Makers of network switches and routers need more optical ports along the edge of a line card than a single row gives. They need a stacked QSFP-DD cage: a shielded receptacle for two pluggable modules, one above the other, complete with its board connector and cooling.

Technicians swap modules live from the front, by hand and without tools. The receptacle goes on a finished, soldered host board, and a repair shop must be able to take it off again. It grounds and shields both modules and lets the host's air through. About 200,000 are needed a year. It is a middle-priced product: cost counts, but not at the expense of a lost link.

| Need | Target or limit (mm unless stated) |
|---|---|
| Module; port | 18.35 × 8.5 ±0.1; 18.65 × 8.8 |
| Module stop | 29.9 behind the latch tips; 10 wide, 1.4 down from the port's roof |
| Module's card | 16.4 × 1.0 ±0.1, its middle 2.9 over the port's floor; edge 9 past the stop; 76 pads in four rows at 0.8 pitch |
| Room for the module's lower shell under the connector | 15.4 wide, from the floor to 1.9 below the card's middle, to 4 past the stop |
| Panel cut-out | 20.7 × 26.9, its middle 13 over the board |
| Host board | 1.6 thick or more |
| Height over board; length | 39; 100 at most |
| Mass | 75 g at most |
| Cooling | 12 W a module, case 70 °C at most; air at 35 °C and 3 m/s, 250 Pa available |
| Air openings in the shield | 6 across at most |
| Insertion; withdrawal | 90 N; 50 N at most |
| Push on a stop; pull on a latched module | 90 N; 125 N |
| Force of the cooling on a module | 10 to 40 N |
| Contact current | signal 0.5 A, power 1.5 A, warming by 30 K at most |
| Signal pairs | 100 Ω ±10% |
| Service | −40 to 85 °C, 100 matings |

## Design

### What the panel leaves between the ports

The cut-out is 26.9 high. With 0.8 left above and below for grounding fingers, the cage is 25.3 high. Two ports of 8.8 and four sheets of 0.25 take 18.6, so 6.7 remains between the ports, at a port pitch of 16. That gap is the only air over the lower module.

Two modules give off 24 W. At a 15 K rise they need 24 / (1.2 × 1005 × 15) = 1.3 l/s. A case at 70 °C in air at 35 °C allows each sink 35 / 12 = 2.9 K/W.

| Choice | Taken | Alternative | Why it loses |
|---|---|---|---|
| Lower module's heat | its own sink in the gap | solid bridge through the upper module to one top sink | at an estimated 2.8 K/W, 24 W raises the upper case by 67 K; 35 K is allowed |
| Inner fins | 18 skived, 0.2 thick | 8 extruded, 0.8 thick | 4,100 mm² of fin side instead of 9,100 |
| Contacts | 19 wafers of eight contacts | 152 contacts stitched singly | 152 insertions, and no screen between pairs |
| Hold on the board | press-fit | solder | a repair would have to melt 178 joints |

### Sinks that ride on the modules

Each sink has a pedestal that stands 0.6 into its port. Modules of 8.4 to 8.6 lift it by 0.2 to 0.4. A 30° ramp starts level with the port's roof, so the module's edge meets a slope. With the port empty, the sink's base rests on the rim of its window.

A clip of 0.3 strip holds the top sink, with two straps lying in cross cuts through the fins. Two leaf springs, 0.35 thick, hold the inner one. Together they give about 51 N/mm; formed 0.37 higher than they sit, they press with 29 to 39 N.

Both sinks are aluminium. In copper their 6.35 cm³ would add 6.35 × 6.26 = 40 g and break the mass limit.

### A shell that latches and stops

The body is an inverted U, open below so that the separator can go in. A bottom plate and a rear cover snap on. The separator is a U on its side: roof of the lower port, floor of the upper one, and air duct between. Its perforated face is 47% open.

Four latch flaps point rearward into the ports, 0.6 deep. Pushed flush, a parallel flap 6.9 long would see 3Etδ/2L² = 910 MPa. Tapering it from 3.4 to 1.86 wide gives about 840 MPa with a rigid root. The wall's own give should bring this to about 550 MPa, against a yield of 760 MPa; no sum shows that give yet, so flap and wall must be worked out together before release.

Each stop is a tab turned down from a port's roof. The lowest module pushes 0.525 below the sheet's middle: 90 × 0.525 / 0.104 = 454 MPa, plus 36 MPa direct.

Foil fingers measure 21.2 × 27.35 over their free bows, so the cut-out presses each by 0.2 or more. Inner fingers press on the modules.

### Keeping the card slots at the right height

The lower floor lies 0.6 over the board and the lower slot's middle 3.5, which gives 2.9. The upper pair, 16.6 and 19.5, gives the same. Six feet under the bottom plate hold its floor up; without them it could sink by the hooks' 0.2 play. The cage's roof rests on the wafers' shoulders and sets the slots' height as it presses the tails home.

The room for the module's shell cuts into the underside of each connector nose. Grooves 2 deep from the slot's middle would break into it, so the lower ones are 1.55 deep there, and the long lower beams are cranked to fit.

### 152 contacts in 19 columns

The beams touch the card at the stop's plane and 6.3 behind it. Each column's eight leads turn down to the board inside one 0.8 wafer. Ground columns are single frames with a plate that screens the pairs, and two bars join the six plates. Behind their fan-out, power leads are 0.7 wide and signal leads 0.35.

### Entering the board in sequence

Cage pins reach 2.6 below the board's face, connector pegs 2.2 and tails 1.6, so the coarse features find their holes first. The cage has 26 pins, 1.2 wide over a long eye, for holes of 1.05.

### Materials and processes

| Pieces | Material | Process and its demand |
|---|---|---|
| Body, bottom plate, separator, rear cover | stainless 304, half-hard, 0.25 | progressive die: one thickness, bend radius 0.25, webs 0.3 or more |
| Six EMI springs | stainless 304, full-hard, 0.05 | progressive die: wide radii, flat land for welds |
| Clip, leaves | stainless spring steel 301 | stamped and overbent for springback |
| Top sink | aluminium 6063-T6, anodised | extruded, sawn, milled: even fins |
| Inner sink | the same | skived, then milled with its fins filled |
| Housing | PPS-GF40 | moulded with draft; slots and grooves broached, so they run through and deepen only rearward |
| Retainer, wafers | PPS-GF40 | moulded, the wafers over their lead frames |
| Contacts, ground frames, bars | phosphor bronze, 0.2, gold-plated | stamped, the contact beams jogged 0.2 sideways, and plated on the reel |

At 200,000 a year, dies and moulds suit these repeated pieces. Strip, bar, foil and resin are bought; there are no catalogue components.

### Assembly

1. Load the wafers into the housing from behind, snap in the retainer and press on the ground bars.
2. Weld the separator's springs on, and slide in the inner sink with its leaves.
3. Spread the body's walls, enter the separator's tabs and fold them over.
4. Weld the floor's spring to the bottom plate, snap the plate on, and weld the other three front springs to the body.
5. Slide in the connector, then snap on the rear cover.
6. Lay in the top sink and snap the clip over it.

### Check against the brief

| Target | Verdict |
|---|---|
| Module and port | met: 18.65 × 8.8 |
| Stop | met: 29.9, 10 wide, 1.4 down |
| Card | met: slots 16.6 × 1.2, open to 13.4 past the stop, 2.9 over both floors; 76 contacts a port |
| Shell room | met: 15.4 wide, to 4 past the stop |
| Panel | met: the cage's middle is 13 over the board |
| Board | met: the pins' widest part ends 1.4 deep, the tails' 0.9 |
| Height, length | met: 34.95 with the sink fully lifted; 90.65 |
| Mass | to be tested: estimated 60 g |
| Cooling | to be tested: estimated under 70 °C |
| Air openings | met: 5.15 across the longest diagonal |
| Insertion, withdrawal | to be tested: estimated 55 and 29 N |
| Push on a stop | to be tested: the tabs reach 490 of 760 MPa, but the pins' hold on the board is unproven |
| Pull | to be tested: 125 N gives 134 MPa at the flap tips, but they must not buckle |
| Force on a module | to be tested: estimated 26 to 36 N above, 29 to 39 N below. Leaves 1% thicker would already pass 40 N, so they must be formed less than 0.37 high |
| Current | to be tested: estimated warming 24 K signal, 20 K power |
| Pairs | missed in the noses: estimated 81 and 116 Ω, against 92 Ω in the wafers. Before release the beams there must be reshaped to bring both within 90 to 110 Ω, and their contact force and warming worked out again. The model doesn't have the reshaped beams yet. The wafers' 92 Ω is itself an estimate, only 2 above the lower limit, and needs a field calculation with tolerances |
| Service, matings | to be tested |
| Removal for repair | not shown: a way to draw 26 pins and 152 tails without harming the board's holes must be worked out, then tried |
| Grounding, shielding | to be tested on a panel with both modules in |
| Cost | not costed |

The lower port depends on the full 250 Pa. With only 3 m/s between its fins it would take about 8 W. Pressing in is also tight: a pin may peak at 32 N, while the tall rear walls start to buckle at about 35 N a pin. First samples must measure both, and if they are that close, the pins' 0.32 legs must be thinned or the press tool must keep the walls straight. Crosstalk has not been worked out, and must be before release.

design.py (build123d, millimetres) builds the pieces and their assembly, and ends with product, the parts list, where each made piece names the folder of its shop programs. Its other words: bodies: what moves as one, the first standing still; joins: how the copies of a body hold; joints: a tree, each at 0 in the pose drawn; holds_by: the pair that keeps a setting, or hand, or load; stops: copies that meet at the end of a range; springs: their two ends; order: each copy with the way it comes from, and how far; show: about six seconds of the product at work; stands: false if it is held, hung or bolted down; mounted: what a wall, door or bench holds; bends: pressed aside as the other moves; part_of: the larger machine; limbs: a latch, tab or flap that bends as part of its piece; yearly: how many are made in a year; spec: the ratings, loads, sizes and flows of such a product.

FILE: design.py
"""Stacked 2x1 QSFP-DD cage with its connector and two riding heat sinks.

The mouths face -x. The origin lies under the middle of the mouth: for cage pieces on the floor's underside, for connector pieces on the host board.
"""
from functools import cache
from math import atan2, cos, degrees, hypot, radians, sin, tan

from build123d import *


# Ports, to QSFP-DD
PORT_W, PORT_H, PORT_PITCH = 18.65, 8.8, 16
FLOOR_Z, SLOT_Z = 0.6, 3.5  # the lower port's floor and the middle of its card slot, over the board
MODULE_W, MODULE_H, MODULE_TOLERANCE = 18.35, 8.5, 0.1
FLAP_TIP = 18.1
STOP_X, STOP_W, STOP_DROP = FLAP_TIP + 29.9, 10, 1.4  # module stop
BAY_END = STOP_X + 10.4
FACE_X = BAY_END + 1.8  # the connector's front wall stands back, to give its beams their length

# Cage, of half-hard stainless strip
HALF_HARD, FULL_HARD = "half-hard to ASTM A666, yield 760 MPa", "full-hard to ASTM A666, yield 965 MPa"
T, BEND_R = 0.25, 0.25
GAP, FIT, HOOK_PLAY = 0.3, 0.1, 0.2  # slit round a tab; play at a seat; at a hook that no spring draws tight
BEND = BEND_R + T / 2  # radius in the middle of the strip
LENGTH, HEIGHT, HALF_W = 90, PORT_PITCH + PORT_H + 2 * T, PORT_W / 2 + T
MID_Z, FLOORS = HEIGHT / 2, (T, T + PORT_PITCH)
STANDOFF = FLOOR_Z - T  # the front pins' shoulders, the walls' rear and the rear cover reach so far down, to the board
FLAP_ROOT, FLAP_LEAD, FLAP_Z, FLAP_ROOT_W, FLAP_TIP_W = 11.2, 0.6, 5.4, 3.4, 1.8
FLAP_IN, FLAP_CLEAR = 0.6, 1.1  # the tip stands into the port; opening behind it
PORTHOLE_X, PORTHOLE = 10, (1.2, 2)
VENT, VENT_R = (2.1, 5), 0.5
VENTS_X = [17.8 + 3.5 * i for i in (0, 2, 3, 4, 5, 6, 7, 9)]
WINDOW_X, WINDOW_W = 18, 13.2  # under each sink
GUIDE_X, GUIDE_W, GUIDE_H = 34.2, 2.2, 1
CATCH_W, CATCH_L, CATCH_ANGLE = 1.6, 1.5, 20
EYE_W, EYE_L = CATCH_W + 2 * GAP, 1.9  # the window that hooks on a catch

# Press-fit pins, for plated holes of 1.05
PIN_L, PIN_NECK, PIN_W, SHOULDER_W = 2.6, 0.8, 1.2, 2
PIN_LEG, PIN_EYE_Z = 0.32, (0.3, 1.1, 1.4, 2.2)  # the legs beside the eye; its ends and its widest part, under the board's face
CAGE_Z = PIN_L + STANDOFF  # the floor's underside over the pins' tips
FRONT_PINS = [17.3, 26.5, 35.7, 46.6]
REAR_PINS = [61.7 + 4 * i for i in range(7)]
STAGGER = {-1: 0, 1: 2}  # the far row is offset, for cages on both faces of a board

# Bottom plate
FLANGE_X, FLANGE_H, FLANGE_SLOPE = (9, 56.5), 3.2, 2.4
EARS_X, EAR_W, EAR_H, EAR_HOOK_Z = (31, 41, 51), 3.8, 5.2, 4.4
FEET_X, FOOT_Y, FOOT_W, FOOT_L, FOOT_ANGLE = (12, 27, 42), 6.3, 3, 1.1, 30  # they carry the lower port's floor on the board

# Separator
DECKS = (FLOORS[0] + PORT_H + T / 2, FLOORS[1] - T / 2)  # middle planes of its two plates
LEDGE_X, TABS_X, TAB_W, TAB_L = 11.7, (21.3, 45.8), 2, 1.6
SNUG = 0.02  # the walls are drawn tight on its edges, which shuts the seams
GRID, GRID_PITCH, GRID_HOLE = (7, 4), (2.5, 1.4), (2.1, 1.1)

# Rear cover
COVER_X, COVER_TOP_W, COVER_SIDE_H = 85.5, 15, 24.4
COVER_HOOK_X, COVER_EYES_Y, COVER_EYES_Z = 87.1, (-5, 5), (4.2, 18.2)
COVER_VENTS, COVER_VENT_PITCH, COVER_VENT = (5, 6), (3.3, 3.3), (2.8, 2.8)
COVER_PINS, COVER_PIN_PITCH = 4, 4.4

# EMI springs: the outer fingers press on the panel, the inner ones on the module
FOIL, FOLD_R, SLIT, SLIT_X = 0.05, 0.1, 0.3, 1.5
FINGER_ROOT, FINGER_ROOT_R, FINGER_R = 1.9, 1, 3.5
OUTER_TIP, OUTER_RISE = 7.2, 1.5  # to the corner that the bow rounds off; for a cut-out of 20.7 x 26.9
INNER_TIP, INNER_RISE = 8.5, 0.45
SKIRT = 0.75  # of the separator's springs, down its face
FINGERS, FINGER_PITCH = 6, 2.9
SIDE_SPRING_H, SIDE_BREAK = 24.2, 8.2
SIDE_SLITS = [0] + [side * (3.4 + i * FINGER_PITCH) for side in (-1, 1) for i in range(3)]

# Heat sinks
SINK_W, FINS, FIN_T = 15, 7, 0.8
TOP_SINK_X, TOP_BASE, TOP_H, TOP_FRONT_H = (8.8, 68.4), 2.2, 8.8, 7.7
CUT_W, STRAPS_X, AIR_CUTS_X = 2.5, (20.2, 51), (31.6, 39.6)
LIFT, MOST_LIFT = 0.3, 0.5  # by a nominal module; at most
SINK_PLAY, RAMP_H, RAMP_ANGLE = 0.15, 0.6, 30
PEDESTAL_X, PEDESTAL_W = (WINDOW_X + SINK_PLAY, STOP_X - SINK_PLAY), WINDOW_W - 2 * SINK_PLAY
PEDESTAL_H = T + PORT_H - MODULE_H + LIFT
INNER_SINK_X, INNER_Z, INNER_BASE, INNER_H = (2, 58), DECKS[0] + T / 2, 1.1, 5.8
INNER_FINS, INNER_FIN_T, INNER_PITCH = 18, 0.2, 1  # skived, and as wide as the duct, so that little air goes round them
INNER_W = (INNER_FINS - 1) * INNER_PITCH + INNER_FIN_T
SEAT_W, SEAT_H = 4, 4.6  # cuts in the inner fins for the leaves

# Sink clip and inner leaves: each presses its sink on the lowest module with 25 N or more
CLIP_T, CLIP_R, KNEE_R, CLIP_PRELOAD = 0.3, 1.4, 1.5, 0.3
STRAP_W, STRAP_FLAT, STRAP_KNEE_Z, STRAP_CREST = 2.3, 7, 26.7, (8.6, 29.2)
CLIP_X, CLIP_L, STRAP_Z = sum(STRAPS_X) / 2, STRAPS_X[1] - STRAPS_X[0] + STRAP_W, HEIGHT + TOP_BASE - CLIP_PRELOAD
RAIL_Z, CLIP_HOOK_Z, CLIP_EYES_X, CLIP_EYE_W = (18.5, 24.8), 19.5, (25.5, 45.7), 3
LEAF_T, LEAF_W, LEAF_FLAT, LEAF_SPAN = 0.35, 3.8, 5, 18.2
KNEE_FREE, LEAF_FREE = 1, 3.2  # degrees that the clip's knees and the leaves' wings are bent further than they sit

# Connector; its noses and card slots are to QSFP-DD, for a card whose edge goes 9 past the stop
NOSE_X, NOSE_W, NOSE_TOP = STOP_X - 2.9, 18.2, 2.45  # its top from the slot's middle: the module's shell passes over it
NOSE_H = NOSE_TOP + SLOT_Z - FLOOR_Z - FIT  # its underside keeps clear of the port's floor
RELIEF_END, RELIEF_W, RELIEF_TOP = STOP_X + 4, 15.4, 1.9  # QSFP-DD room under each nose for the module's lower shell; its top from the slot's middle
SLOT_W, SLOT_H = 16.6, 1.2
SLOTS_Z = (SLOT_Z, SLOT_Z + PORT_PITCH)
COLUMNS, PITCH = "GSSGSSGSSPPSGSSGSSG", 0.8  # ground, signal and power, from the near side
JOG = PITCH / 4  # the card's upper and lower pads stand half a pitch apart
WALL, DRAFT, LEAD_IN = 1.2, 0.5, 0.3
GROOVE_W, GROOVE_TOP, GROOVE_END, ENTRY_L = 0.3, 2, STOP_X + 11, 0.5  # a groove for each beam, with a V at its rear end to find it
# Where the lower grooves begin, and their depth: shallow over the relief, where a floor ties the ribs and keeps the beams off the shell
LOWER_GROOVES = [(NOSE_X, 1.55), (RELIEF_END + 0.3, GROOVE_TOP)]
# The roof lies on the wafers' shoulders and sets the slots' height; the housing keeps clear of the board, and its gate's scar of the roof
SHOULDER_Z, GATE_ROOM = STANDOFF + HEIGHT - T, 0.6
HOUSING_W, HOUSING_H, HOUSING_END = PORT_W - 2 * FIT, SHOULDER_Z - GATE_ROOM, LENGTH - T - FIT
STACK_X, STACK_W = FACE_X + WALL, len(COLUMNS) * PITCH + 2 * FIT
HOOD_END, HOOD_Z, ROOF_Z, SKID_H = 70, 22.4, 23.4, 2.6  # air from the inner sink passes beside the wafers, between hood and skids
SKID_Z = FIT + SKID_H / 2
CELLS, CELL_PITCH, CELL = 3, 5.4, (4.5, 6.2)
PEG_D, PEG_L, PEG_Y, KEY_L = 1.1, 2.2, 6, 1.8  # for holes of 1.15
LUG_L, LUG_H = 0.6, 1
POST, POST_Y, POST_END, POST_POINT = (0.8, 1.2), 8.3, LENGTH + 0.5, 0.2  # on the skids' ends: the rear cover carries the connector by them

# Wafers, 0 to 0.02 under the pitch thick: three combs hold each in its place, so that the errors don't add up
WAFER_Z, WAFER_END, PLENUM_END, PLENUM_H = 0.3, 85.8, 67, 6
AIR_Z = STANDOFF + INNER_Z + PLENUM_H / 2  # middle of the air cells and the plenum, whose floor is level with the duct's
TOOTH_L, TOOTH_T, TOOTH_H, TOOTH_POINT, COMB_PLAY = 0.7, 0.4, 1.2, 0.2, 0.03
FRONT_COMBS, REAR_COMB = [(STACK_X, z, 1) for z in (7.6, 23)], (WAFER_END, SKID_Z, -1)
PINCH_D, PINCH_PITCH = 0.6, 6  # windows of the pins that hold the leads in the mould
PLATE_X, PLATE_Z, PLATE_RIM, PLATE_LAP = (64.2, 84), (2.2, 22.2), 1.4, 0.3
BARS_Z, BAR_H, BAR_SLOT, BAR_GRIP, BAR_TAB_L = (11, 21), 2.4, 1, 0.04, 0.8

# Contacts: long beams for the card's legacy pads, short ones for the added pads; each presses with 0.5 to 0.6 N, and 0.25 at the least
CONTACT_T, CONTACT_R, JOG_L = 0.2, 0.4, 1
ANCHOR_X, FAN_X, FAN_PITCH = STACK_X + 1, (STACK_X + 1.3, STACK_X + 2.3), 1.75  # behind the beams' roots the leads fan out
# A beam from nose to root: distance behind the stop, then its face and its back from the slot's middle
LEGACY = [(-1.4, 0.7, 0.9), (0, 0.07, 0.75), (4.5, 0.95, 1.68), (5.5, 1.27, 1.8), (7, 1.08, 1.87), (11, 1.05, 1.96)]
CRANKED = [(-1.4, 0.7, 0.85), (0, 0.07, 0.7), (1.5, 0.35, 1.05), (4.4, 0.55, 1.25), (5, 1.1, 1.75), *LEGACY[3:]]  # the long beam over the relief
ADDED = [(5.5, 0.65, 0.8), (6.3, 0.1, 0.42), (7.3, 0.42, 0.68), (9.3, 0.5, 0.86), (11, 0.3, 0.85)]
BEAMS = [(z, side, beam) for z in SLOTS_Z for side, beam in ((-1, CRANKED), (-1, ADDED), (1, ADDED), (1, LEGACY))]
ROWS = range(len(BEAMS))
# A lead's width, and its first tail: a signal pair makes 92 ohms between two ground frames; the other tails stand between its rows
ROW_PITCH, FIRST_TAIL = 2.5, 65.3
LEAD_W, POWER_W = 0.35, 0.7
SIGNAL, GROUND, POWER = (LEAD_W, FIRST_TAIL), (LEAD_W, FIRST_TAIL + ROW_PITCH / 2), (POWER_W, FIRST_TAIL + ROW_PITCH / 2)
TAIL_L, TAIL_NECK, TAIL_W, EYE_Z = 1.6, 0.33, 0.56, (0.2, 0.6, 0.9, 1.3)  # for plated holes of 0.45 +-0.05 in pads of 0.7

SIDES = (-1, 1)
FRONT, REAR, UP, DOWN = (-1, 0, 0), (1, 0, 0), (0, 0, 1), (0, 0, -1)
FROM_X, FROM_Y = (Align.MIN, Align.CENTER, Align.CENTER), (Align.CENTER, Align.MIN)


def strip(points, t, radius):
    """Section of a strip, t thick, along a middle line; radius: inside, one for all bends or one for each."""
    radii = radius if isinstance(radius, tuple) else (radius,) * (len(points) - 2)
    with BuildSketch() as section:
        with BuildLine():
            middle = FilletPolyline(*points, radius=[r + t / 2 for r in radii], mode=Mode.PRIVATE).wire()
            add([middle.offset_2d(t / 2, side=side, closed=False) for side in (Side.LEFT, Side.RIGHT)])
            for end in (0, 1):
                across = (middle % end).rotate(Axis.Z, 90) * t / 2
                Line(middle @ end + across, middle @ end - across)
        make_face()
    return section.sketch


def symmetric(half):
    """An outline from its corners on the +y side, in the order of rising x."""
    with BuildSketch() as outline:
        Polygon(*[(x, -y) for x, y in half], *reversed(half), align=None)
    return outline.sketch


def tab(width, lead, length, angle):
    """A tab of cage strip that runs along x for lead, then turns toward z."""
    tip = (lead + length * cos(radians(angle)), length * sin(radians(angle)))
    with BuildPart() as part:
        with BuildSketch(Plane.XZ):
            add(strip([(0, 0), (lead, 0), tip], T, BEND_R))
        extrude(amount=width / 2, both=True)
    return part.part


def catches(places):
    """Lances a catch at each (place of its tip, way that the tip points, way that it rises)."""
    rise = radians(CATCH_ANGLE)
    with Locations([Plane(Vector(tip) - Vector(way) * CATCH_L, x_dir=way, z_dir=out) for tip, way, out in places]):
        Box(CATCH_L + GAP, EYE_W, T, align=FROM_X, mode=Mode.SUBTRACT)
        add(tab(CATCH_W, GAP, (CATCH_L - GAP - T / 2 * sin(rise)) / cos(rise), CATCH_ANGLE))


def sink_window(z):
    """Opens a port's roof for a sink's pedestal, and turns the module stop down from its rear edge."""
    end = STOP_X + T / 2 + BEND + GAP
    with Locations((WINDOW_X, 0, z)):
        Box(end - WINDOW_X, WINDOW_W, T, align=FROM_X, mode=Mode.SUBTRACT)
    with Locations(Plane((end, 0, z), x_dir=FRONT, z_dir=DOWN)):
        add(tab(STOP_W, BEND + GAP, STOP_DROP + T / 2, 90))


def needle():
    """Outline of an eye-of-needle pin that hangs from the origin; its long eye and gentle swell let it in without buckling the walls."""
    widest = PIN_W / 2 - PIN_LEG
    swell = [(x, -z) for x, z in zip((GAP / 2, widest, widest, GAP / 2), PIN_EYE_Z)]
    half = [(PIN_NECK / 2, 0), *[(x + PIN_LEG, z) for x, z in swell], (PIN_NECK / 3, -PIN_L)]
    with BuildSketch() as outline:
        Polygon(*[(-x, z) for x, z in half], *reversed(half), align=None)
        with BuildSketch(mode=Mode.SUBTRACT) as eye:
            Polygon(*[(-x, z) for x, z in swell], *reversed(swell), align=None)
            lower, *_, upper = eye.vertices().group_by(Axis.Y)
            fillet(lower + upper, T / 2)
    return outline.sketch


def flap():
    """A latch flap; its taper spreads the strain along it, and its bend lies clear of the slits' ends."""
    reach = FLAP_TIP - FLAP_ROOT - FLAP_LEAD
    half = [(0, FLAP_ROOT_W / 2), (FLAP_LEAD + GAP, FLAP_ROOT_W / 2), (FLAP_LEAD + reach + T, FLAP_TIP_W / 2)]
    with BuildPart() as part:
        add(tab(FLAP_ROOT_W, FLAP_LEAD, hypot(reach, FLAP_IN), degrees(atan2(FLAP_IN, reach))))
        with BuildSketch():
            add(symmetric(half))
        extrude(amount=FLAP_IN + T, both=True, mode=Mode.INTERSECT)
    return part.part


def make_cage_body():
    y, z = HALF_W - T / 2, HEIGHT - T / 2
    with BuildPart() as body:
        with BuildSketch(Plane.YZ):
            add(strip([(-y, -STANDOFF), (-y, z), (y, z), (y, -STANDOFF)], T, BEND_R))
        extrude(amount=LENGTH - T - BEND_R)

        # Both walls: room for the bottom plate and its bends, vents, portholes, slots for the separator's tabs
        with BuildSketch(Plane.XZ):
            with Locations((0, -STANDOFF)):
                Rectangle(BAY_END + GAP, FLOOR_Z, align=Align.MIN)
            with Locations((FLANGE_X[0] - GAP, 0)):
                Rectangle(BAY_END - FLANGE_X[0] + 2 * GAP, T + BEND_R, align=Align.MIN)
            with Locations([(x, MID_Z) for x in VENTS_X]):
                RectangleRounded(*VENT, VENT_R)
            with Locations([(PORTHOLE_X, floor + PORT_H / 2) for floor in FLOORS]):
                RectangleRounded(*PORTHOLE, GAP)
            with Locations([(x, deck - level * BEND_R / 2) for x in TABS_X for level, deck in zip(SIDES, DECKS)]):
                Rectangle(TAB_W + 2 * FIT, T + BEND_R)
        extrude(amount=HALF_W, both=True, mode=Mode.SUBTRACT)

        # Board pins; the front ones have shoulders that reach through the bottom plate and stand on the board
        for s in SIDES:
            with BuildSketch(Plane.XZ.offset(-s * y - T / 2)):
                with Locations([(x + STAGGER[s], -STANDOFF) for x in FRONT_PINS]):
                    Rectangle(SHOULDER_W, FLOOR_Z + BEND_R, align=FROM_Y)
                with Locations([(x + STAGGER[s], -STANDOFF) for x in FRONT_PINS + REAR_PINS]):
                    add(needle())
            extrude(amount=T)

        # Roof: window and stop, and a guide tab on each side of the top sink
        sink_window(z)
        root = SINK_W / 2 + SINK_PLAY + T / 2 + BEND + GAP / 2
        with Locations([Plane((GUIDE_X, s * root, z), x_dir=(0, -s, 0), z_dir=UP) for s in SIDES]):
            Box(root - WINDOW_W / 2, GUIDE_W + 2 * GAP, T, align=FROM_X, mode=Mode.SUBTRACT)
            add(tab(GUIDE_W, BEND + GAP / 2, GUIDE_H + T / 2, 90))

        # Latch flaps point rearward into the ports; their openings don't taper with them
        with Locations([Plane((FLAP_ROOT, s * y, floor + FLAP_Z), x_dir=REAR, z_dir=(0, -s, 0)) for s in SIDES for floor in FLOORS]):
            Box(FLAP_TIP - FLAP_ROOT + FLAP_CLEAR, FLAP_ROOT_W + 2 * GAP, T, align=FROM_X, mode=Mode.SUBTRACT)
            with GridLocations(0, FLAP_ROOT_W + GAP, 1, 2):  # round ends for the slits
                Cylinder(GAP / 2, T, mode=Mode.SUBTRACT)
            add(flap())

        # Catches for the bottom plate, the clip and the rear cover; inward ones bear the separator's front
        catches([((x, s * y, EAR_HOOK_Z - HOOK_PLAY), UP, (0, s, 0)) for x in EARS_X for s in SIDES]
                + [((x, s * y, CLIP_HOOK_Z), DOWN, (0, s, 0)) for x in CLIP_EYES_X for s in SIDES]
                + [((COVER_HOOK_X + HOOK_PLAY, s * y, eye_z), FRONT, (0, s, 0)) for eye_z in COVER_EYES_Z for s in SIDES]
                + [((COVER_HOOK_X + HOOK_PLAY, eye_y, z), FRONT, UP) for eye_y in COVER_EYES_Y]
                + [((LEDGE_X, s * y, deck - level * T / 2), (0, 0, level), (0, -s, 0)) for level, deck in zip(SIDES, DECKS) for s in SIDES])
    return body.part


def foot(width):
    """A tab that slopes from the floor down to the board."""
    slope = radians(FOOT_ANGLE)
    return tab(width, GAP, (STANDOFF + T / 2 * (1 - cos(slope))) / sin(slope), FOOT_ANGLE)


def make_bottom_plate():
    y = HALF_W + T / 2
    front, rear = FLANGE_X
    with BuildPart() as plate:
        # A channel, cut to the outline of its flanges and ears
        with BuildSketch(Plane.YZ):
            add(strip([(-y, EAR_H), (-y, T / 2), (y, T / 2), (y, EAR_H)], T, BEND_R))
        extrude(amount=rear)
        with BuildSketch(Plane.XZ):
            Polygon((front, 0), (rear, 0), (rear, FLANGE_H), (front + FLANGE_SLOPE, FLANGE_H), (front, T + BEND_R), align=None)
            with Locations([(x, 0) for x in EARS_X]):
                RectangleRounded(EAR_W, EAR_H, 2 * GAP, align=FROM_Y)
            with Locations([(x, EAR_HOOK_Z - EYE_L) for x in EARS_X]):
                Rectangle(EYE_W, EYE_L, align=FROM_Y, mode=Mode.SUBTRACT)
        extrude(amount=HALF_W + T, both=True, mode=Mode.INTERSECT)

        # The floor runs on at both ends; the walls stand on its front
        with BuildSketch():
            Rectangle(BAY_END - FOOT_L, PORT_W - 2 * GAP, align=(Align.MIN, Align.CENTER))
            Rectangle(front - 2 * GAP, 2 * HALF_W, align=(Align.MIN, Align.CENTER))
        extrude(amount=T)

        # Lanced feet, and a lip at the rear edge that shuts the gap to the board
        with Locations([Plane((x, s * FOOT_Y, T / 2), x_dir=REAR, z_dir=DOWN) for x in FEET_X for s in SIDES]):
            Box(FOOT_L + GAP, FOOT_W + 2 * GAP, T, align=FROM_X, mode=Mode.SUBTRACT)
            add(foot(FOOT_W))
        with Locations(Plane((BAY_END - FOOT_L, 0, T / 2), x_dir=REAR, z_dir=DOWN)):
            add(foot(PORT_W - 2 * GAP))

        # Slots for the body's pins run through the bends
        with Locations([(x + STAGGER[s], s * HALF_W, 0) for x in FRONT_PINS for s in SIDES]):
            Box(SHOULDER_W + 2 * FIT, 2 * (T + GAP), 2 * (T + BEND_R + GAP), mode=Mode.SUBTRACT)
    return plate.part


def make_separator(folded=True):
    low, high = DECKS
    with BuildPart() as separator:
        with BuildSketch(Plane.XZ):
            add(strip([(FACE_X, low), (T / 2, low), (T / 2, high), (FACE_X, high)], T, BEND_R))
        extrude(amount=PORT_W / 2 + SNUG, both=True)
        with BuildSketch(Plane.YZ):
            with Locations((0, MID_Z)), GridLocations(*GRID_PITCH, *GRID):
                RectangleRounded(*GRID_HOLE, T)
        extrude(amount=T, mode=Mode.SUBTRACT)
        sink_window(low)

        # The walls are sprung apart for the straight tabs, which are then folded toward each other
        with Locations([Plane((x, s * (PORT_W / 2 - GAP), deck), x_dir=(0, s, 0), z_dir=(0, 0, -level))
                        for x in TABS_X for s in SIDES for level, deck in zip(SIDES, DECKS)]):
            if folded:
                add(tab(TAB_W, GAP + BEND, TAB_L, 90))
            else:
                Box(GAP + radians(90) * BEND + TAB_L - BEND, TAB_W, T, align=FROM_X)
    return separator.part

def make_rear_cover():
    x, y, z = LENGTH - T / 2, HALF_W + T / 2, HEIGHT + T / 2
    with BuildPart() as cover:
        with BuildSketch(Plane.XY.offset(-STANDOFF)):
            add(strip([(COVER_X, -y), (x, -y), (x, y), (COVER_X, y)], T, BEND_R))
        extrude(amount=STANDOFF + COVER_SIDE_H)
        with BuildSketch(Plane.XZ):
            add(strip([(x, MID_Z), (x, z), (COVER_X, z)], T, BEND_R))
        extrude(amount=COVER_TOP_W / 2, both=True)

        # Windows for the catches and the connector's posts, vents for the inner sink's air, and pins that close the shield to the board
        with Locations([(COVER_HOOK_X, eye_y, z) for eye_y in COVER_EYES_Y]):
            Box(EYE_L, EYE_W, T, align=FROM_X, mode=Mode.SUBTRACT)
        with Locations([(COVER_HOOK_X, 0, eye_z) for eye_z in COVER_EYES_Z]):
            Box(EYE_L, 2 * (HALF_W + T), EYE_W, align=FROM_X, mode=Mode.SUBTRACT)
        with BuildSketch(Plane.YZ.offset(LENGTH)):
            with Locations((0, MID_Z)), GridLocations(*COVER_VENT_PITCH, *COVER_VENTS):
                RectangleRounded(*COVER_VENT, GAP)
            with Locations([(s * POST_Y, SKID_Z - STANDOFF) for s in SIDES]):
                RectangleRounded(*(size + 2 * FIT for size in POST), T / 2)
        extrude(amount=-T, mode=Mode.SUBTRACT)
        with BuildSketch(Plane.YZ.offset(LENGTH)):
            with Locations((0, -STANDOFF)), GridLocations(COVER_PIN_PITCH, 0, COVER_PINS, 1):
                add(needle())
        extrude(amount=-T)
    return cover.part


def finger(start, side, tip, rise):
    """Middle line of a land and a bowed finger, on one side of a wall that lies in the x, y plane."""
    z = side * (T + FOIL) / 2
    return [(start, z), (FINGER_ROOT, z), ((FINGER_ROOT + tip) / 2, z + side * rise), (tip, z)]


def emi_spring(width, slits, wraps=True):
    """Fingers that bow toward z. It wraps a wall's front edge and has fingers inside the port too, or follows the separator's bend."""
    fold, radii = -FOLD_R - FOIL / 2, (FINGER_ROOT_R, FINGER_R)
    with BuildPart() as spring:
        with BuildSketch(Plane.XZ):
            if wraps:
                middle = finger(fold, -1, INNER_TIP, INNER_RISE)[::-1] + finger(fold, 1, OUTER_TIP, OUTER_RISE)
                add(strip(middle, FOIL, (*radii[::-1], FOLD_R, FOLD_R, *radii)))
            else:
                add(strip([(-FOIL / 2, T / 2 - SKIRT), *finger(-FOIL / 2, 1, INNER_TIP, INNER_RISE)], FOIL, (T + BEND_R, *radii)))
        extrude(amount=width / 2, both=True)
        with Locations([(SLIT_X, y) for y in slits]):
            Box(INNER_TIP, SLIT, 4 * OUTER_RISE, align=FROM_X, mode=Mode.SUBTRACT)
    return spring.part


def make_wide_emi_spring(wraps=True):
    return emi_spring(FINGERS * FINGER_PITCH - SLIT, [(i - FINGERS / 2) * FINGER_PITCH for i in range(1, FINGERS)], wraps)


def make_separator_emi_spring():
    return make_wide_emi_spring(wraps=False)


def make_side_emi_spring():
    with BuildPart() as spring:
        add(emi_spring(SIDE_SPRING_H, SIDE_SLITS))
        # The inner fingers leave room for the separator
        Box(2 * INNER_TIP, SIDE_BREAK, OUTER_RISE, align=(Align.MIN, Align.CENTER, Align.MAX), mode=Mode.SUBTRACT)
    return spring.part


def sink_profile(width, base, height, fins, fin_t, pedestal=PEDESTAL_H):
    """Section of a sink, with the underside of the base at 0."""
    with BuildSketch() as profile:
        Rectangle(width, base, align=FROM_Y)
        with GridLocations((width - fin_t) / (fins - 1), 0, fins, 1):
            Rectangle(fin_t, height, align=FROM_Y)
        Rectangle(PEDESTAL_W, pedestal, align=(Align.CENTER, Align.MAX))
    return profile.sketch


def heat_sink(ends, profile, cuts, cut_w, cut_floor):
    """A length of profile with cross cuts, and a pedestal whose ramp the module lifts."""
    (start, end), (front, rear) = ends, PEDESTAL_X
    with BuildPart() as sink:
        with BuildSketch(Plane.YZ.offset(start)):
            add(profile)
        extrude(amount=end - start)
        with BuildSketch(Plane.XZ):
            Polygon((start, 0), (start, -PEDESTAL_H), (front + RAMP_H / tan(radians(RAMP_ANGLE)), -PEDESTAL_H),
                    (front, RAMP_H - PEDESTAL_H), (front, 0), align=None)
            with Locations((rear, 0)):
                Rectangle(end - rear, PEDESTAL_H, align=(Align.MIN, Align.MAX))
            with Locations([(x, cut_floor) for x in cuts]):
                Rectangle(cut_w, TOP_H, align=FROM_Y)
        extrude(amount=HALF_W, both=True, mode=Mode.SUBTRACT)
    return sink.part


def make_top_heat_sink():
    with BuildPart() as sink:
        add(heat_sink(TOP_SINK_X, sink_profile(SINK_W, TOP_BASE, TOP_H, FINS, FIN_T), STRAPS_X + AIR_CUTS_X, CUT_W, TOP_BASE))
        with Locations((0, 0, TOP_FRONT_H)):
            Box(STRAPS_X[0], SINK_W, TOP_H, align=(Align.MIN, Align.CENTER, Align.MIN), mode=Mode.SUBTRACT)
    return sink.part


def make_inner_heat_sink():
    return heat_sink(INNER_SINK_X, sink_profile(INNER_W, INNER_BASE, INNER_H, INNER_FINS, INNER_FIN_T), TABS_X, SEAT_W, SEAT_H)


def spring_section(half, t, radii):
    """A symmetric section of spring strip, from the corners and bends of its middle line on the +y side."""
    return strip([(-y, z) for y, z in reversed(half)] + half, t, radii[::-1] + radii)


def clip_channel(length):
    """The clip's section, so long. It sags toward a flat, which is drawn free: the sink holds it up by the preload, at both its ends."""
    y = HALF_W + CLIP_T / 2
    half = [(STRAP_FLAT / 2, STRAP_Z + CLIP_T / 2), STRAP_CREST, (y, STRAP_KNEE_Z), (y, RAIL_Z[0])]
    with BuildPart() as channel:
        with BuildSketch(Plane.YZ.offset(CLIP_X)):
            add(spring_section(half, CLIP_T, (CLIP_R, CLIP_R, KNEE_R)))
        extrude(amount=length / 2, both=True)
    return channel.part


def clip_frame(window_h=HEIGHT):
    """Two straps on two rails, with a window between them."""
    with BuildPart() as frame:
        add(clip_channel(CLIP_L))
        with BuildSketch(Plane.XZ):
            with Locations((CLIP_X, RAIL_Z[1])):
                RectangleRounded(CLIP_L - 2 * STRAP_W, window_h, CLIP_T, align=FROM_Y)
        extrude(amount=HALF_W + CLIP_T, both=True, mode=Mode.SUBTRACT)
    return frame.part


def make_sink_clip():
    with BuildPart() as clip:
        add(clip_frame())
        with Locations([(x, 0, CLIP_HOOK_Z + EYE_L / 2) for x in CLIP_EYES_X]):
            Box(CLIP_EYE_W, 2 * (HALF_W + CLIP_T), EYE_L, mode=Mode.SUBTRACT)
    return clip.part


def make_inner_sink_spring():
    """A leaf whose middle lies on the inner sink; its wings bear on the separator, beside the tabs."""
    tip = DECKS[1] - T / 2 - INNER_Z - SEAT_H - LEAF_T / 2
    with BuildPart() as leaf:
        with BuildSketch(Plane.YZ):
            add(spring_section([(LEAF_FLAT / 2, LEAF_T / 2), (LEAF_SPAN / 2, tip)], LEAF_T, (CLIP_R,)))
        extrude(amount=LEAF_W / 2, both=True)
    return leaf.part


def drafted(start, end, z, width, height, widens=False):
    """A block along x that is centred at height z; from its size at the start it narrows, or widens, by the mould's draft."""
    with BuildPart() as block:
        with BuildSketch(Plane.YZ.offset(start)):
            with Locations((0, z)):
                Rectangle(width, height)
        extrude(amount=end - start)
        draft(block.faces().filter_by(Plane.YZ, reverse=True), Plane((start, 0, 0), z_dir=(end - start, 0, 0)), -DRAFT if widens else DRAFT)
    return block.part


def nose_core():
    """The room that is moulded in a nose: the card slot with a little stock, a window for the beams' roots, and the grooves' entries."""
    entry = symmetric([(-ENTRY_L, GROOVE_W / 2), (0, (PITCH - TOOTH_POINT) / 2)])
    with BuildPart() as core:
        add(drafted(STACK_X, NOSE_X + LEAD_IN, 0, SLOT_W, SLOT_H))
        add(drafted(GROOVE_END, STACK_X, 0, STACK_W + 2 * FIT, 2 * GROOVE_TOP, widens=True))
        for side in SIDES:
            with BuildSketch():
                with Locations((GROOVE_END, side * JOG)), GridLocations(0, PITCH, 1, len(COLUMNS)):
                    add(entry)
            extrude(amount=side * GROOVE_TOP)
    return core.part


def card_slot(lower_depth):
    """Section of a card slot with its grooves."""
    with BuildSketch() as section:
        Rectangle(SLOT_W, SLOT_H)
        for side, depth in zip(SIDES, (lower_depth, GROOVE_TOP)):
            with Locations((side * JOG, side * depth / 2)), GridLocations(PITCH, 0, len(COLUMNS), 1):
                Rectangle(GROOVE_W, depth)
    return section.sketch


def comb(x, z, way, play=0):
    """Pointed teeth between the columns, which stand out from a wall at x."""
    half = [(0, (TOOTH_T + play) / 2), (TOOTH_L - TOOTH_POINT, (TOOTH_T + play) / 2), (TOOTH_L + play, TOOTH_POINT / 2 + play)]
    with BuildPart() as teeth:
        with BuildSketch(Plane((x, 0, z), x_dir=(way, 0, 0), z_dir=UP)):
            with GridLocations(0, PITCH, 1, len(COLUMNS) + 1):
                add(symmetric(half))
        extrude(amount=(TOOTH_H + play) / 2, both=True)
    return teeth.part


def pegs(x):
    """Adds two pegs, which find their holes after the cage's pins and before the tails."""
    with BuildPart() as peg:
        Cylinder(PEG_D / 2, PEG_L + FIT, align=(Align.CENTER, Align.CENTER, Align.MAX))
        chamfer(peg.faces().sort_by(Axis.Z)[0].edges(), LEAD_IN)
    with Locations([(x, s * PEG_Y, FIT) for s in SIDES]):
        add(peg.part)


def lug_window(side):
    """The window in a skid for the retainer's lug, carried on outward."""
    with BuildPart() as window:
        with Locations((WAFER_END + WALL / 2, side * (STACK_W + HOUSING_W) / 2, SKID_Z)):
            Box(WALL + COMB_PLAY, HOUSING_W, LUG_H + COMB_PLAY)
    return window.part


def make_connector_housing(broached=True):
    with BuildPart() as housing:
        # Hood and skids, with the bay for the wafers between them; the skids end at the rear cover, and their posts pass through it
        add(drafted(STACK_X, HOOD_END, (HOOD_Z + HOUSING_H) / 2, HOUSING_W, HOUSING_H - HOOD_Z))
        add(drafted(STACK_X, HOUSING_END, SKID_Z, HOUSING_W, SKID_H))
        with Locations([(0, s * POST_Y) for s in SIDES]):
            add(drafted(HOUSING_END, POST_END, SKID_Z, *POST))
        add(drafted(STACK_X, POST_END, 0, STACK_W, 2 * ROOF_Z, widens=True), mode=Mode.SUBTRACT)
        chamfer([edge for face in housing.faces().group_by(Axis.X)[-1] for edge in face.edges()], POST_POINT)
        add([lug_window(s) for s in SIDES], mode=Mode.SUBTRACT)

        # Front wall with its air cells, combs and pegs
        with BuildSketch(Plane.YZ.offset(FACE_X)):
            with Locations((0, FIT)):
                Rectangle(HOUSING_W, HOUSING_H - FIT, align=FROM_Y)
            with Locations((0, AIR_Z)), GridLocations(CELL_PITCH, 0, CELLS, 1):
                RectangleRounded(*CELL, GAP, mode=Mode.SUBTRACT)
        extrude(amount=WALL)
        add([comb(*place) for place in FRONT_COMBS])
        pegs(FACE_X + WALL / 2)

        # Keys that enter the separator
        with Locations([(FACE_X - KEY_L, s * (HOUSING_W + STACK_W) / 4, STANDOFF + MID_Z) for s in SIDES]):
            Box(KEY_L, WALL, DECKS[1] - DECKS[0] - T - FIT, align=FROM_X)
        chamfer([edge for face in housing.faces().group_by(Axis.X)[0] for edge in face.edges()], LEAD_IN)

        # Closed noses, with a collar behind the module's bay, a relief underneath and a funnel at the mouth
        for z in SLOTS_Z:
            add(drafted(FACE_X, NOSE_X, z + NOSE_TOP - NOSE_H / 2, NOSE_W, NOSE_H))
            add(drafted(FACE_X, BAY_END, z, NOSE_W, 2 * (NOSE_H - NOSE_TOP)))
            add(drafted(RELIEF_END, NOSE_X, z - (RELIEF_TOP + SLOT_Z) / 2, RELIEF_W, SLOT_Z - RELIEF_TOP, widens=True), mode=Mode.SUBTRACT)
            with Locations((0, 0, z)):
                add(nose_core(), mode=Mode.SUBTRACT)
            with BuildSketch(Plane.YZ.offset(NOSE_X)):
                with Locations((0, z)):
                    Rectangle(SLOT_W + 2 * LEAD_IN, SLOT_H + 2 * LEAD_IN)
            extrude(amount=LEAD_IN, taper=45, mode=Mode.SUBTRACT)
            if broached:
                for start, depth in LOWER_GROOVES:
                    with BuildSketch(Plane.YZ.offset(start)):
                        with Locations((0, z)):
                            add(card_slot(depth))
                    extrude(amount=STACK_X - start, mode=Mode.SUBTRACT)
    return housing.part


def make_wafer_retainer():
    """A comb for the wafers' rear ends, with pegs of its own; its lugs spread the skids and snap into their windows."""
    y = STACK_W / 2 + (WAFER_END - STACK_X) * tan(radians(DRAFT)) - COMB_PLAY
    with BuildPart() as retainer:
        with Locations((WAFER_END, 0, SKID_Z)):
            Box(WALL, 2 * y, SKID_H, align=FROM_X)
        half = [(0, y), (WALL - LEAD_IN, y + LUG_L), (WALL, y + LUG_L)]
        with BuildSketch(Plane((WAFER_END, 0, SKID_Z), x_dir=REAR, z_dir=UP)):
            add(symmetric(half))
        extrude(amount=LUG_H / 2, both=True)
        add(comb(*REAR_COMB))
        pegs(WAFER_END + WALL / 2)
    return retainer.part


def lead(row, kind):
    """Middle line of a lead, from its beam's root to the board."""
    slot_z, side, beam = BEAMS[row]
    root = side * sum(beam[-1][1:]) / 2
    x, z = kind[1] + row * ROW_PITCH, slot_z + (row % 4 - 1.5) * FAN_PITCH
    mitre = z / 4 + GAP
    return [(ANCHOR_X, slot_z + root), (FAN_X[0], slot_z + root), (FAN_X[1], z), (x - mitre, z), (x, z - mitre), (x, 0)]


def tail():
    """Outline of a press-fit tail; its eye runs as far as its swell, so that no solid part is wider than the neck."""
    swell = list(zip((0, (TAIL_W - TAIL_NECK) / 2, (TAIL_W - TAIL_NECK) / 2, 0), EYE_Z))
    half = [(TAIL_NECK / 2, 0), *[(TAIL_NECK / 2 + x, z) for x, z in swell], (CONTACT_T / 2, TAIL_L)]
    with BuildSketch() as outline:
        Polygon(*[(-x, -z) for x, z in half], *[(x, -z) for x, z in reversed(half)], align=None)
        Polygon(*[(-x, -z) for x, z in swell], *[(x, -z) for x, z in swell[2:0:-1]], align=None, mode=Mode.SUBTRACT)
    return outline.sketch


@cache
def make_contact(row, kind):
    """A contact of one of the eight rows, counted from below: beam, lead and press-fit tail."""
    (slot_z, side, beam), line = BEAMS[row], lead(row, kind)
    root = beam[-1][1:]  # in the wafer it tapers to the lead
    stations = [(STOP_X + x, *edges) for x, *edges in beam] + [(STACK_X, *root), (ANCHOR_X, *((sum(root) + s * LEAD_W) / 2 for s in SIDES))]
    face, back = ([(station[0], slot_z + side * station[edge]) for station in stations] for edge in (1, 2))
    with BuildPart() as contact:
        with BuildSketch(Plane.XZ) as blank:
            Polygon(*(face + back[::-1])[::side], align=None)
            fillet(blank.vertices().sort_by_distance(face[1])[0], CONTACT_R)
            add(strip(line, LEAD_W, CONTACT_R))
            if kind[0] > LEAD_W:  # a power lead widens once it has fanned out
                add(strip(line[2:], kind[0], CONTACT_R))
            with Locations(line[-1]):
                add(tail())
        extrude(amount=PITCH, both=True)
        with BuildSketch():
            add(strip([(NOSE_X, side * JOG), (FACE_X - JOG_L, side * JOG), (FACE_X, 0), (LENGTH, 0)], CONTACT_T, CONTACT_R))
        extrude(amount=HEIGHT, both=True, mode=Mode.INTERSECT)
    return contact.part


def plate_outline(inset=0):
    """The plate of a ground frame, which keeps clear of the plenum."""
    (front, rear), (bottom, top) = PLATE_X, PLATE_Z
    with BuildSketch() as outline:
        with Locations((front + inset, bottom + inset)):
            Rectangle(rear - front - 2 * inset, top - bottom - 2 * inset, align=Align.MIN)
        with Locations((STACK_X, AIR_Z)):
            Rectangle(2 * (PLENUM_END - STACK_X + PLATE_RIM + inset), PLENUM_H + 2 * (PLATE_RIM + inset), mode=Mode.SUBTRACT)
    return outline.sketch


@cache
def make_ground_frame():
    """The eight contacts of a ground column, joined by a plate that screens the pairs, with a tab for each ground bar."""
    half = [(PLATE_X[1], (BAR_SLOT + BAR_GRIP) / 2), (WAFER_END + BAR_TAB_L - LEAD_IN, (BAR_SLOT + BAR_GRIP) / 2), (WAFER_END + BAR_TAB_L, BAR_SLOT / 4)]
    with BuildPart() as frame:
        with BuildSketch(Plane.XZ):
            add(plate_outline())
            with Locations([(0, z) for z in BARS_Z]):
                add(symmetric(half))
            with Locations((GROUND[1], WAFER_Z)):  # a web up from the lowest lead
                Rectangle(LEAD_W, PLATE_Z[0], align=FROM_Y)
        extrude(amount=CONTACT_T / 2, both=True)
        add([make_contact(row, GROUND) for row in ROWS])
    return frame.part


def make_ground_bar():
    with BuildPart() as bar:
        with BuildSketch(Plane.YZ.offset(WAFER_END)):
            RectangleRounded(STACK_W + GAP, BAR_H, GAP)
            with Locations([(y, 0) for y in columns_y("G")]):
                Rectangle(CONTACT_T, BAR_SLOT, mode=Mode.SUBTRACT)
        extrude(amount=CONTACT_T)
    return bar.part


def columns_y(letter):
    return [(i - (len(COLUMNS) - 1) / 2) * PITCH for i, column in enumerate(COLUMNS) if column == letter]


def wafer(inserts, windows):
    """A plate moulded over a lead frame, from the beams' roots to the board. The cage's roof presses it home by its shoulder."""
    with BuildPart() as plate:
        with BuildSketch(Plane.XZ):
            shoulder, top = HOOD_END + FIT, ROOF_Z - FIT / 2
            Polygon((STACK_X, WAFER_Z), (WAFER_END, WAFER_Z), (WAFER_END, SHOULDER_Z), (shoulder, SHOULDER_Z), (shoulder, top), (STACK_X, top), align=None)
            with Locations((STACK_X, AIR_Z)):
                RectangleRounded(2 * (PLENUM_END - STACK_X), PLENUM_H, WALL, mode=Mode.SUBTRACT)
            add(windows, mode=Mode.SUBTRACT)
        extrude(amount=PITCH / 2, both=True)
        add([comb(*place, COMB_PLAY) for place in (*FRONT_COMBS, REAR_COMB)] + inserts, mode=Mode.SUBTRACT)
    return plate.part


def make_wafer(kind):
    lines = [Wire.make_polygon(lead(row, kind)[::-1], close=False) for row in ROWS]
    with BuildSketch() as windows:
        with Locations([line @ (run / line.length) for line in lines for run in range(PINCH_PITCH, int(line.length - WALL), PINCH_PITCH)]):
            Circle(PINCH_D / 2)
    return wafer([make_contact(row, kind) for row in ROWS], windows.sketch)


def make_ground_wafer():
    return wafer([make_ground_frame()], plate_outline(PLATE_LAP))


if __name__ == "__main__":
    board, cage = Location((0, 0, PIN_L)), Location((0, 0, CAGE_Z))
    grounds, signals, powers = ([board * Location((0, y, 0)) for y in columns_y(letter)] for letter in "GSP")
    wide_spring, side_spring, deck_spring = make_wide_emi_spring(), make_side_emi_spring(), make_separator_emi_spring()
    ground_wafer, signal_wafer, power_wafer = make_ground_wafer(), make_wafer(SIGNAL), make_wafer(POWER)
    leaf, bar = make_inner_sink_spring(), make_ground_bar()

    assembly = Compound(children=[
        cage * make_cage_body(),  # Cage body-1
        cage * make_bottom_plate(),  # Bottom plate-1
        cage * make_separator(),  # Separator-1
        cage * make_rear_cover(),  # Rear cover-1
        cage * Location((0, 0, HEIGHT - T / 2)) * wide_spring,  # Wide EMI spring-1
        cage * Location((0, 0, T / 2), (180, 0, 0)) * wide_spring,  # Wide EMI spring-2
        *[cage * Location((0, s * (HALF_W - T / 2), MID_Z), (-90 * s, 0, 0)) * side_spring for s in SIDES],  # Side EMI spring
        cage * Location((0, 0, DECKS[1])) * deck_spring,  # Separator EMI spring-1
        cage * Location((0, 0, DECKS[0]), (180, 0, 0)) * deck_spring,  # Separator EMI spring-2
        cage * Location((0, 0, HEIGHT)) * make_top_heat_sink(),  # Top heat sink-1
        cage * make_sink_clip(),  # Sink clip-1
        cage * Location((0, 0, INNER_Z)) * make_inner_heat_sink(),  # Inner heat sink-1
        *[cage * Location((x, 0, INNER_Z + SEAT_H)) * leaf for x in TABS_X],  # Inner sink spring
        board * make_connector_housing(),  # Connector housing-1
        board * make_wafer_retainer(),  # Wafer retainer-1
        *[board * Location((0, 0, z)) * bar for z in BARS_Z],  # Ground bar
        *[place * ground_wafer for place in grounds],  # Ground wafer
        *[place * make_ground_frame() for place in grounds],  # Ground frame
        *[place * signal_wafer for place in signals],  # Signal wafer
        *[place * make_contact(0, SIGNAL) for place in signals],  # Contact A
        *[place * make_contact(1, SIGNAL) for place in signals],  # Contact B
        *[place * make_contact(2, SIGNAL) for place in signals],  # Contact C
        *[place * make_contact(3, SIGNAL) for place in signals],  # Contact D
        *[place * make_contact(4, SIGNAL) for place in signals],  # Contact E
        *[place * make_contact(5, SIGNAL) for place in signals],  # Contact F
        *[place * make_contact(6, SIGNAL) for place in signals],  # Contact G
        *[place * make_contact(7, SIGNAL) for place in signals],  # Contact H
        *[place * power_wafer for place in powers],  # Power wafer
        *[place * make_contact(0, POWER) for place in powers],  # Power contact A
        *[place * make_contact(1, POWER) for place in powers],  # Power contact B
        *[place * make_contact(2, POWER) for place in powers],  # Power contact C
        *[place * make_contact(3, POWER) for place in powers],  # Power contact D
        *[place * make_contact(4, POWER) for place in powers],  # Power contact E
        *[place * make_contact(5, POWER) for place in powers],  # Power contact F
        *[place * make_contact(6, POWER) for place in powers],  # Power contact G
        *[place * make_contact(7, POWER) for place in powers],  # Power contact H
    ])

BODY, TOP_SINK, INNER_SINK = "Cage body-1", "Top heat sink-1", "Inner heat sink-1"
BODY_SPRINGS = ["Wide EMI spring-1", "Side EMI spring-1", "Side EMI spring-2"]
LEAVES = ["Inner sink spring-1", "Inner sink spring-2"]
BARS = ["Ground bar-1", "Ground bar-2"]
CONTACTS, POWER_CONTACTS = ([f"{name} {letter}" for letter in "ABCDEFGH"] for name in ("Contact", "Power contact"))
WAFERS = {"G": ("Ground wafer", ["Ground frame"]), "S": ("Signal wafer", CONTACTS), "P": ("Power wafer", POWER_CONTACTS)}
# For each column: its wafer, its inserts, and the number of their copies
STACK = [(*WAFERS[letter], COLUMNS[:i + 1].count(letter)) for i, letter in enumerate(COLUMNS)]
FLAPS = [(f"{port} {hand} latch", s, floor + FLAP_Z)
         for port, floor in zip(("lower", "upper"), FLOORS) for hand, s in zip(("near", "far"), SIDES)]
FLAP_SWING = round(degrees(atan2(FLAP_IN - (PORT_W - MODULE_W - MODULE_TOLERANCE) / 2, FLAP_TIP - FLAP_ROOT)), 1)  # by the widest module


def pieces(names, material, finish, **words):
    return {name: {"folder": name.lower().replace(" ", "_"), "material": material, "finish": finish, **words} for name in names}


def latches(angle, port=""):
    return {name: angle for name, _, _ in FLAPS if name.startswith(port)}


product = {
    "name": "Stacked 2x1 QSFP-DD cage with connector and heat sinks",
    "yearly": 200000,
    "pieces": {
        **pieces(["Cage body", "Bottom plate", "Rear cover"], "stainless steel 304", "stainless steel", temper=HALF_HARD),
        **pieces(["Separator"], "stainless steel 304", "stainless steel", temper=HALF_HARD, set=True),
        **pieces(["Wide EMI spring", "Side EMI spring", "Separator EMI spring"], "stainless steel 304", "stainless steel", temper=FULL_HARD, flexible=True),
        **pieces(["Sink clip", "Inner sink spring"], "stainless spring steel 301", "stainless steel", flexible=True),
        **pieces(["Top heat sink", "Inner heat sink"], "aluminium 6063-T6", "#857a72 anodised aluminium"),
        **pieces(["Connector housing", "Wafer retainer", *(name for name, _ in WAFERS.values())], "PPS-GF40", "black plastic"),
        **pieces([*CONTACTS, *POWER_CONTACTS, "Ground frame", "Ground bar"], "phosphor bronze", "gold"),
    },
    "bodies": {"cage": [BODY], "top sink": [TOP_SINK], "inner sink": [INNER_SINK]},
    "joins": [
        ["Separator-1", BODY, "stake"],  # its tabs are folded over, not upset
        *[[name, BODY, "snap"] for name in ("Bottom plate-1", "Rear cover-1", "Sink clip-1")],
        ["Wafer retainer-1", "Connector housing-1", "snap"],
        *[[f"{name}-{n}", f"{insert}-{n}", "overmould"] for name, inserts, n in STACK for insert in inserts],
        *[[bar, f"Ground frame-{n + 1}", "press"] for bar in BARS for n in range(COLUMNS.count("G"))],
        # Laser spot welds on the springs' lands
        *[[spring, BODY, "weld"] for spring in BODY_SPRINGS],
        ["Wide EMI spring-2", "Bottom plate-1", "weld"],
        *[[f"Separator EMI spring-{n}", "Separator-1", "weld"] for n in (1, 2)],
    ],
    "joints": [  # only its spring ends a sink's lift
        {"name": "top lift", "type": "slide", "on": "cage", "moves": "top sink", "at": [sum(PEDESTAL_X) / 2, 0, CAGE_Z + HEIGHT],
         "axis": UP, "range": [0, MOST_LIFT], "holds_by": ["Sink clip-1", TOP_SINK]},
        {"name": "inner lift", "type": "slide", "on": "cage", "moves": "inner sink", "at": [sum(PEDESTAL_X) / 2, 0, CAGE_Z + INNER_Z],
         "axis": UP, "range": [0, MOST_LIFT], "holds_by": [LEAVES[0], INNER_SINK]},
    ],
    "stops": [{"joint": "top lift", "at": 0, "between": [TOP_SINK, BODY]},
              {"joint": "inner lift", "at": 0, "between": [INNER_SINK, "Separator-1"]}],
    "bends": [["Sink clip-1", TOP_SINK]],
    "springs": [{"copy": name, "from": ["cage", [x, LEAF_SPAN / 2, CAGE_Z + DECKS[1] - T / 2]],
                 "to": ["inner sink", [x, 0, CAGE_Z + INNER_Z + SEAT_H]]} for name, x in zip(LEAVES, TABS_X)],
    "limbs": [{"name": name, "of": BODY, "at": [FLAP_ROOT + FIT, s * (HALF_W - T / 2), z], "axis": [0, 0, s], "range": [0, FLAP_SWING],
               "box": [[FLAP_ROOT + FIT, s * HALF_W - 2 * FLAP_IN, z - (FLAP_ROOT_W + GAP) / 2],
                       [FLAP_TIP + GAP, s * HALF_W + 2 * FLAP_IN, z + (FLAP_ROOT_W + GAP) / 2]]} for name, s, z in FLAPS],
    "order": [
        {"group": "inner sink", "steps": [{"put": [INNER_SINK]}, {"put": LEAVES, "from": UP, "travel": 5}]},
        {"group": "separator", "steps": [
            {"put": ["Separator-1"]},
            {"put": ["Separator EMI spring-1"], "from": UP, "travel": 5},
            {"put": ["Separator EMI spring-2"], "from": DOWN, "travel": 5},
            {"put": ["@inner sink"], "path": [[0, 0, PEDESTAL_H], [FACE_X, 0, 0]]},
        ]},
        {"group": "floor", "steps": [{"put": ["Bottom plate-1"]}, {"put": ["Wide EMI spring-2"], "from": FRONT, "travel": 10}]},
        # A column's lead frame lies in the mould, and its wafer is shot round it
        *[{"group": f"column {i}", "steps": [{"put": [f"{piece}-{n}"], "from": [0, 1, 0], "travel": 3} for piece in (*inserts, name)]}
          for i, (name, inserts, n) in enumerate(STACK, 1)],
        {"group": "connector", "steps": [
            {"put": ["Connector housing-1"]},
            *[{"put": [f"@column {i + 1}"], "from": REAR, "travel": 45} for i in range(len(COLUMNS))],
            {"put": ["Wafer retainer-1"], "from": REAR, "travel": 6},
            {"put": BARS, "from": REAR, "travel": 6},
        ]},
        {"put": [BODY]},
        {"put": ["@separator"], "from": DOWN, "travel": 25},  # the walls are sprung apart for its tabs
        {"put": ["@floor"], "from": DOWN, "travel": 10},
        *[{"put": [spring], "from": FRONT, "travel": 10} for spring in BODY_SPRINGS],
        {"put": ["@connector"], "from": REAR, "travel": 50},
        {"put": ["Rear cover-1"], "from": REAR, "travel": 8},
        {"put": [TOP_SINK], "from": UP, "travel": 5},
        {"put": ["Sink clip-1"], "from": UP, "travel": 20},
    ],
    "show": [
        {"move": latches(FLAP_SWING, "upper"), "seconds": 0.7},
        {"move": {"top lift": LIFT}, "seconds": 0.7},
        {"move": latches(0, "upper"), "seconds": 0.4},
        {"move": latches(FLAP_SWING, "lower"), "seconds": 0.7},
        {"move": {"inner lift": LIFT}, "seconds": 0.7},
        {"move": latches(0, "lower"), "seconds": 0.4},
        {"move": latches(FLAP_SWING), "seconds": 0.8},
        {"move": {"top lift": 0, "inner lift": 0}, "seconds": 0.8},
        {"move": latches(0), "seconds": 0.6},
    ],
    "stands": False,
    "mounted": [BODY],  # by its pins; the host board holds the contacts' tails too
    "part_of": "network switch",
    "spec": {
        "mates": [[BODY, "QSFP-DD cage"]],
        # Two modules of 12 W. They plug the ports, so the air that meets the panel at 3 m/s speeds up in the grid: with 250 Pa
        # from the host's fans 0.5 l/s pass the inner sink, which then has 2.3 K/W, and the lower module's case stays under 70 C
        "air": {"in": FRONT, "watts": 24, "rise": 15, "m_s": 3},
        # A module is pushed on either stop with 90 N, and a latched one is pulled with 125 N, half of it along each flap
        "loads": [*[{"on": name, "newtons": 90, "way": REAR, "at": [STOP_X, 0, CAGE_Z + floor + MODULE_H]}
                    for name, floor in zip(("Separator-1", BODY), FLOORS)],
                  {"on": BODY, "newtons": 125 / 2, "way": tuple(Vector(FLAP_ROOT - FLAP_TIP, FLAP_IN).normalized()),
                   "at": [FLAP_TIP, HALF_W - T / 2 - FLAP_IN, CAGE_Z + FLOORS[1] + FLAP_Z]}],
        "amps": {f"{name}-1": amps for names, amps in ((CONTACTS, 0.5), (POWER_CONTACTS, 1.5)) for name in names},
        "grams": 60,
    },
}
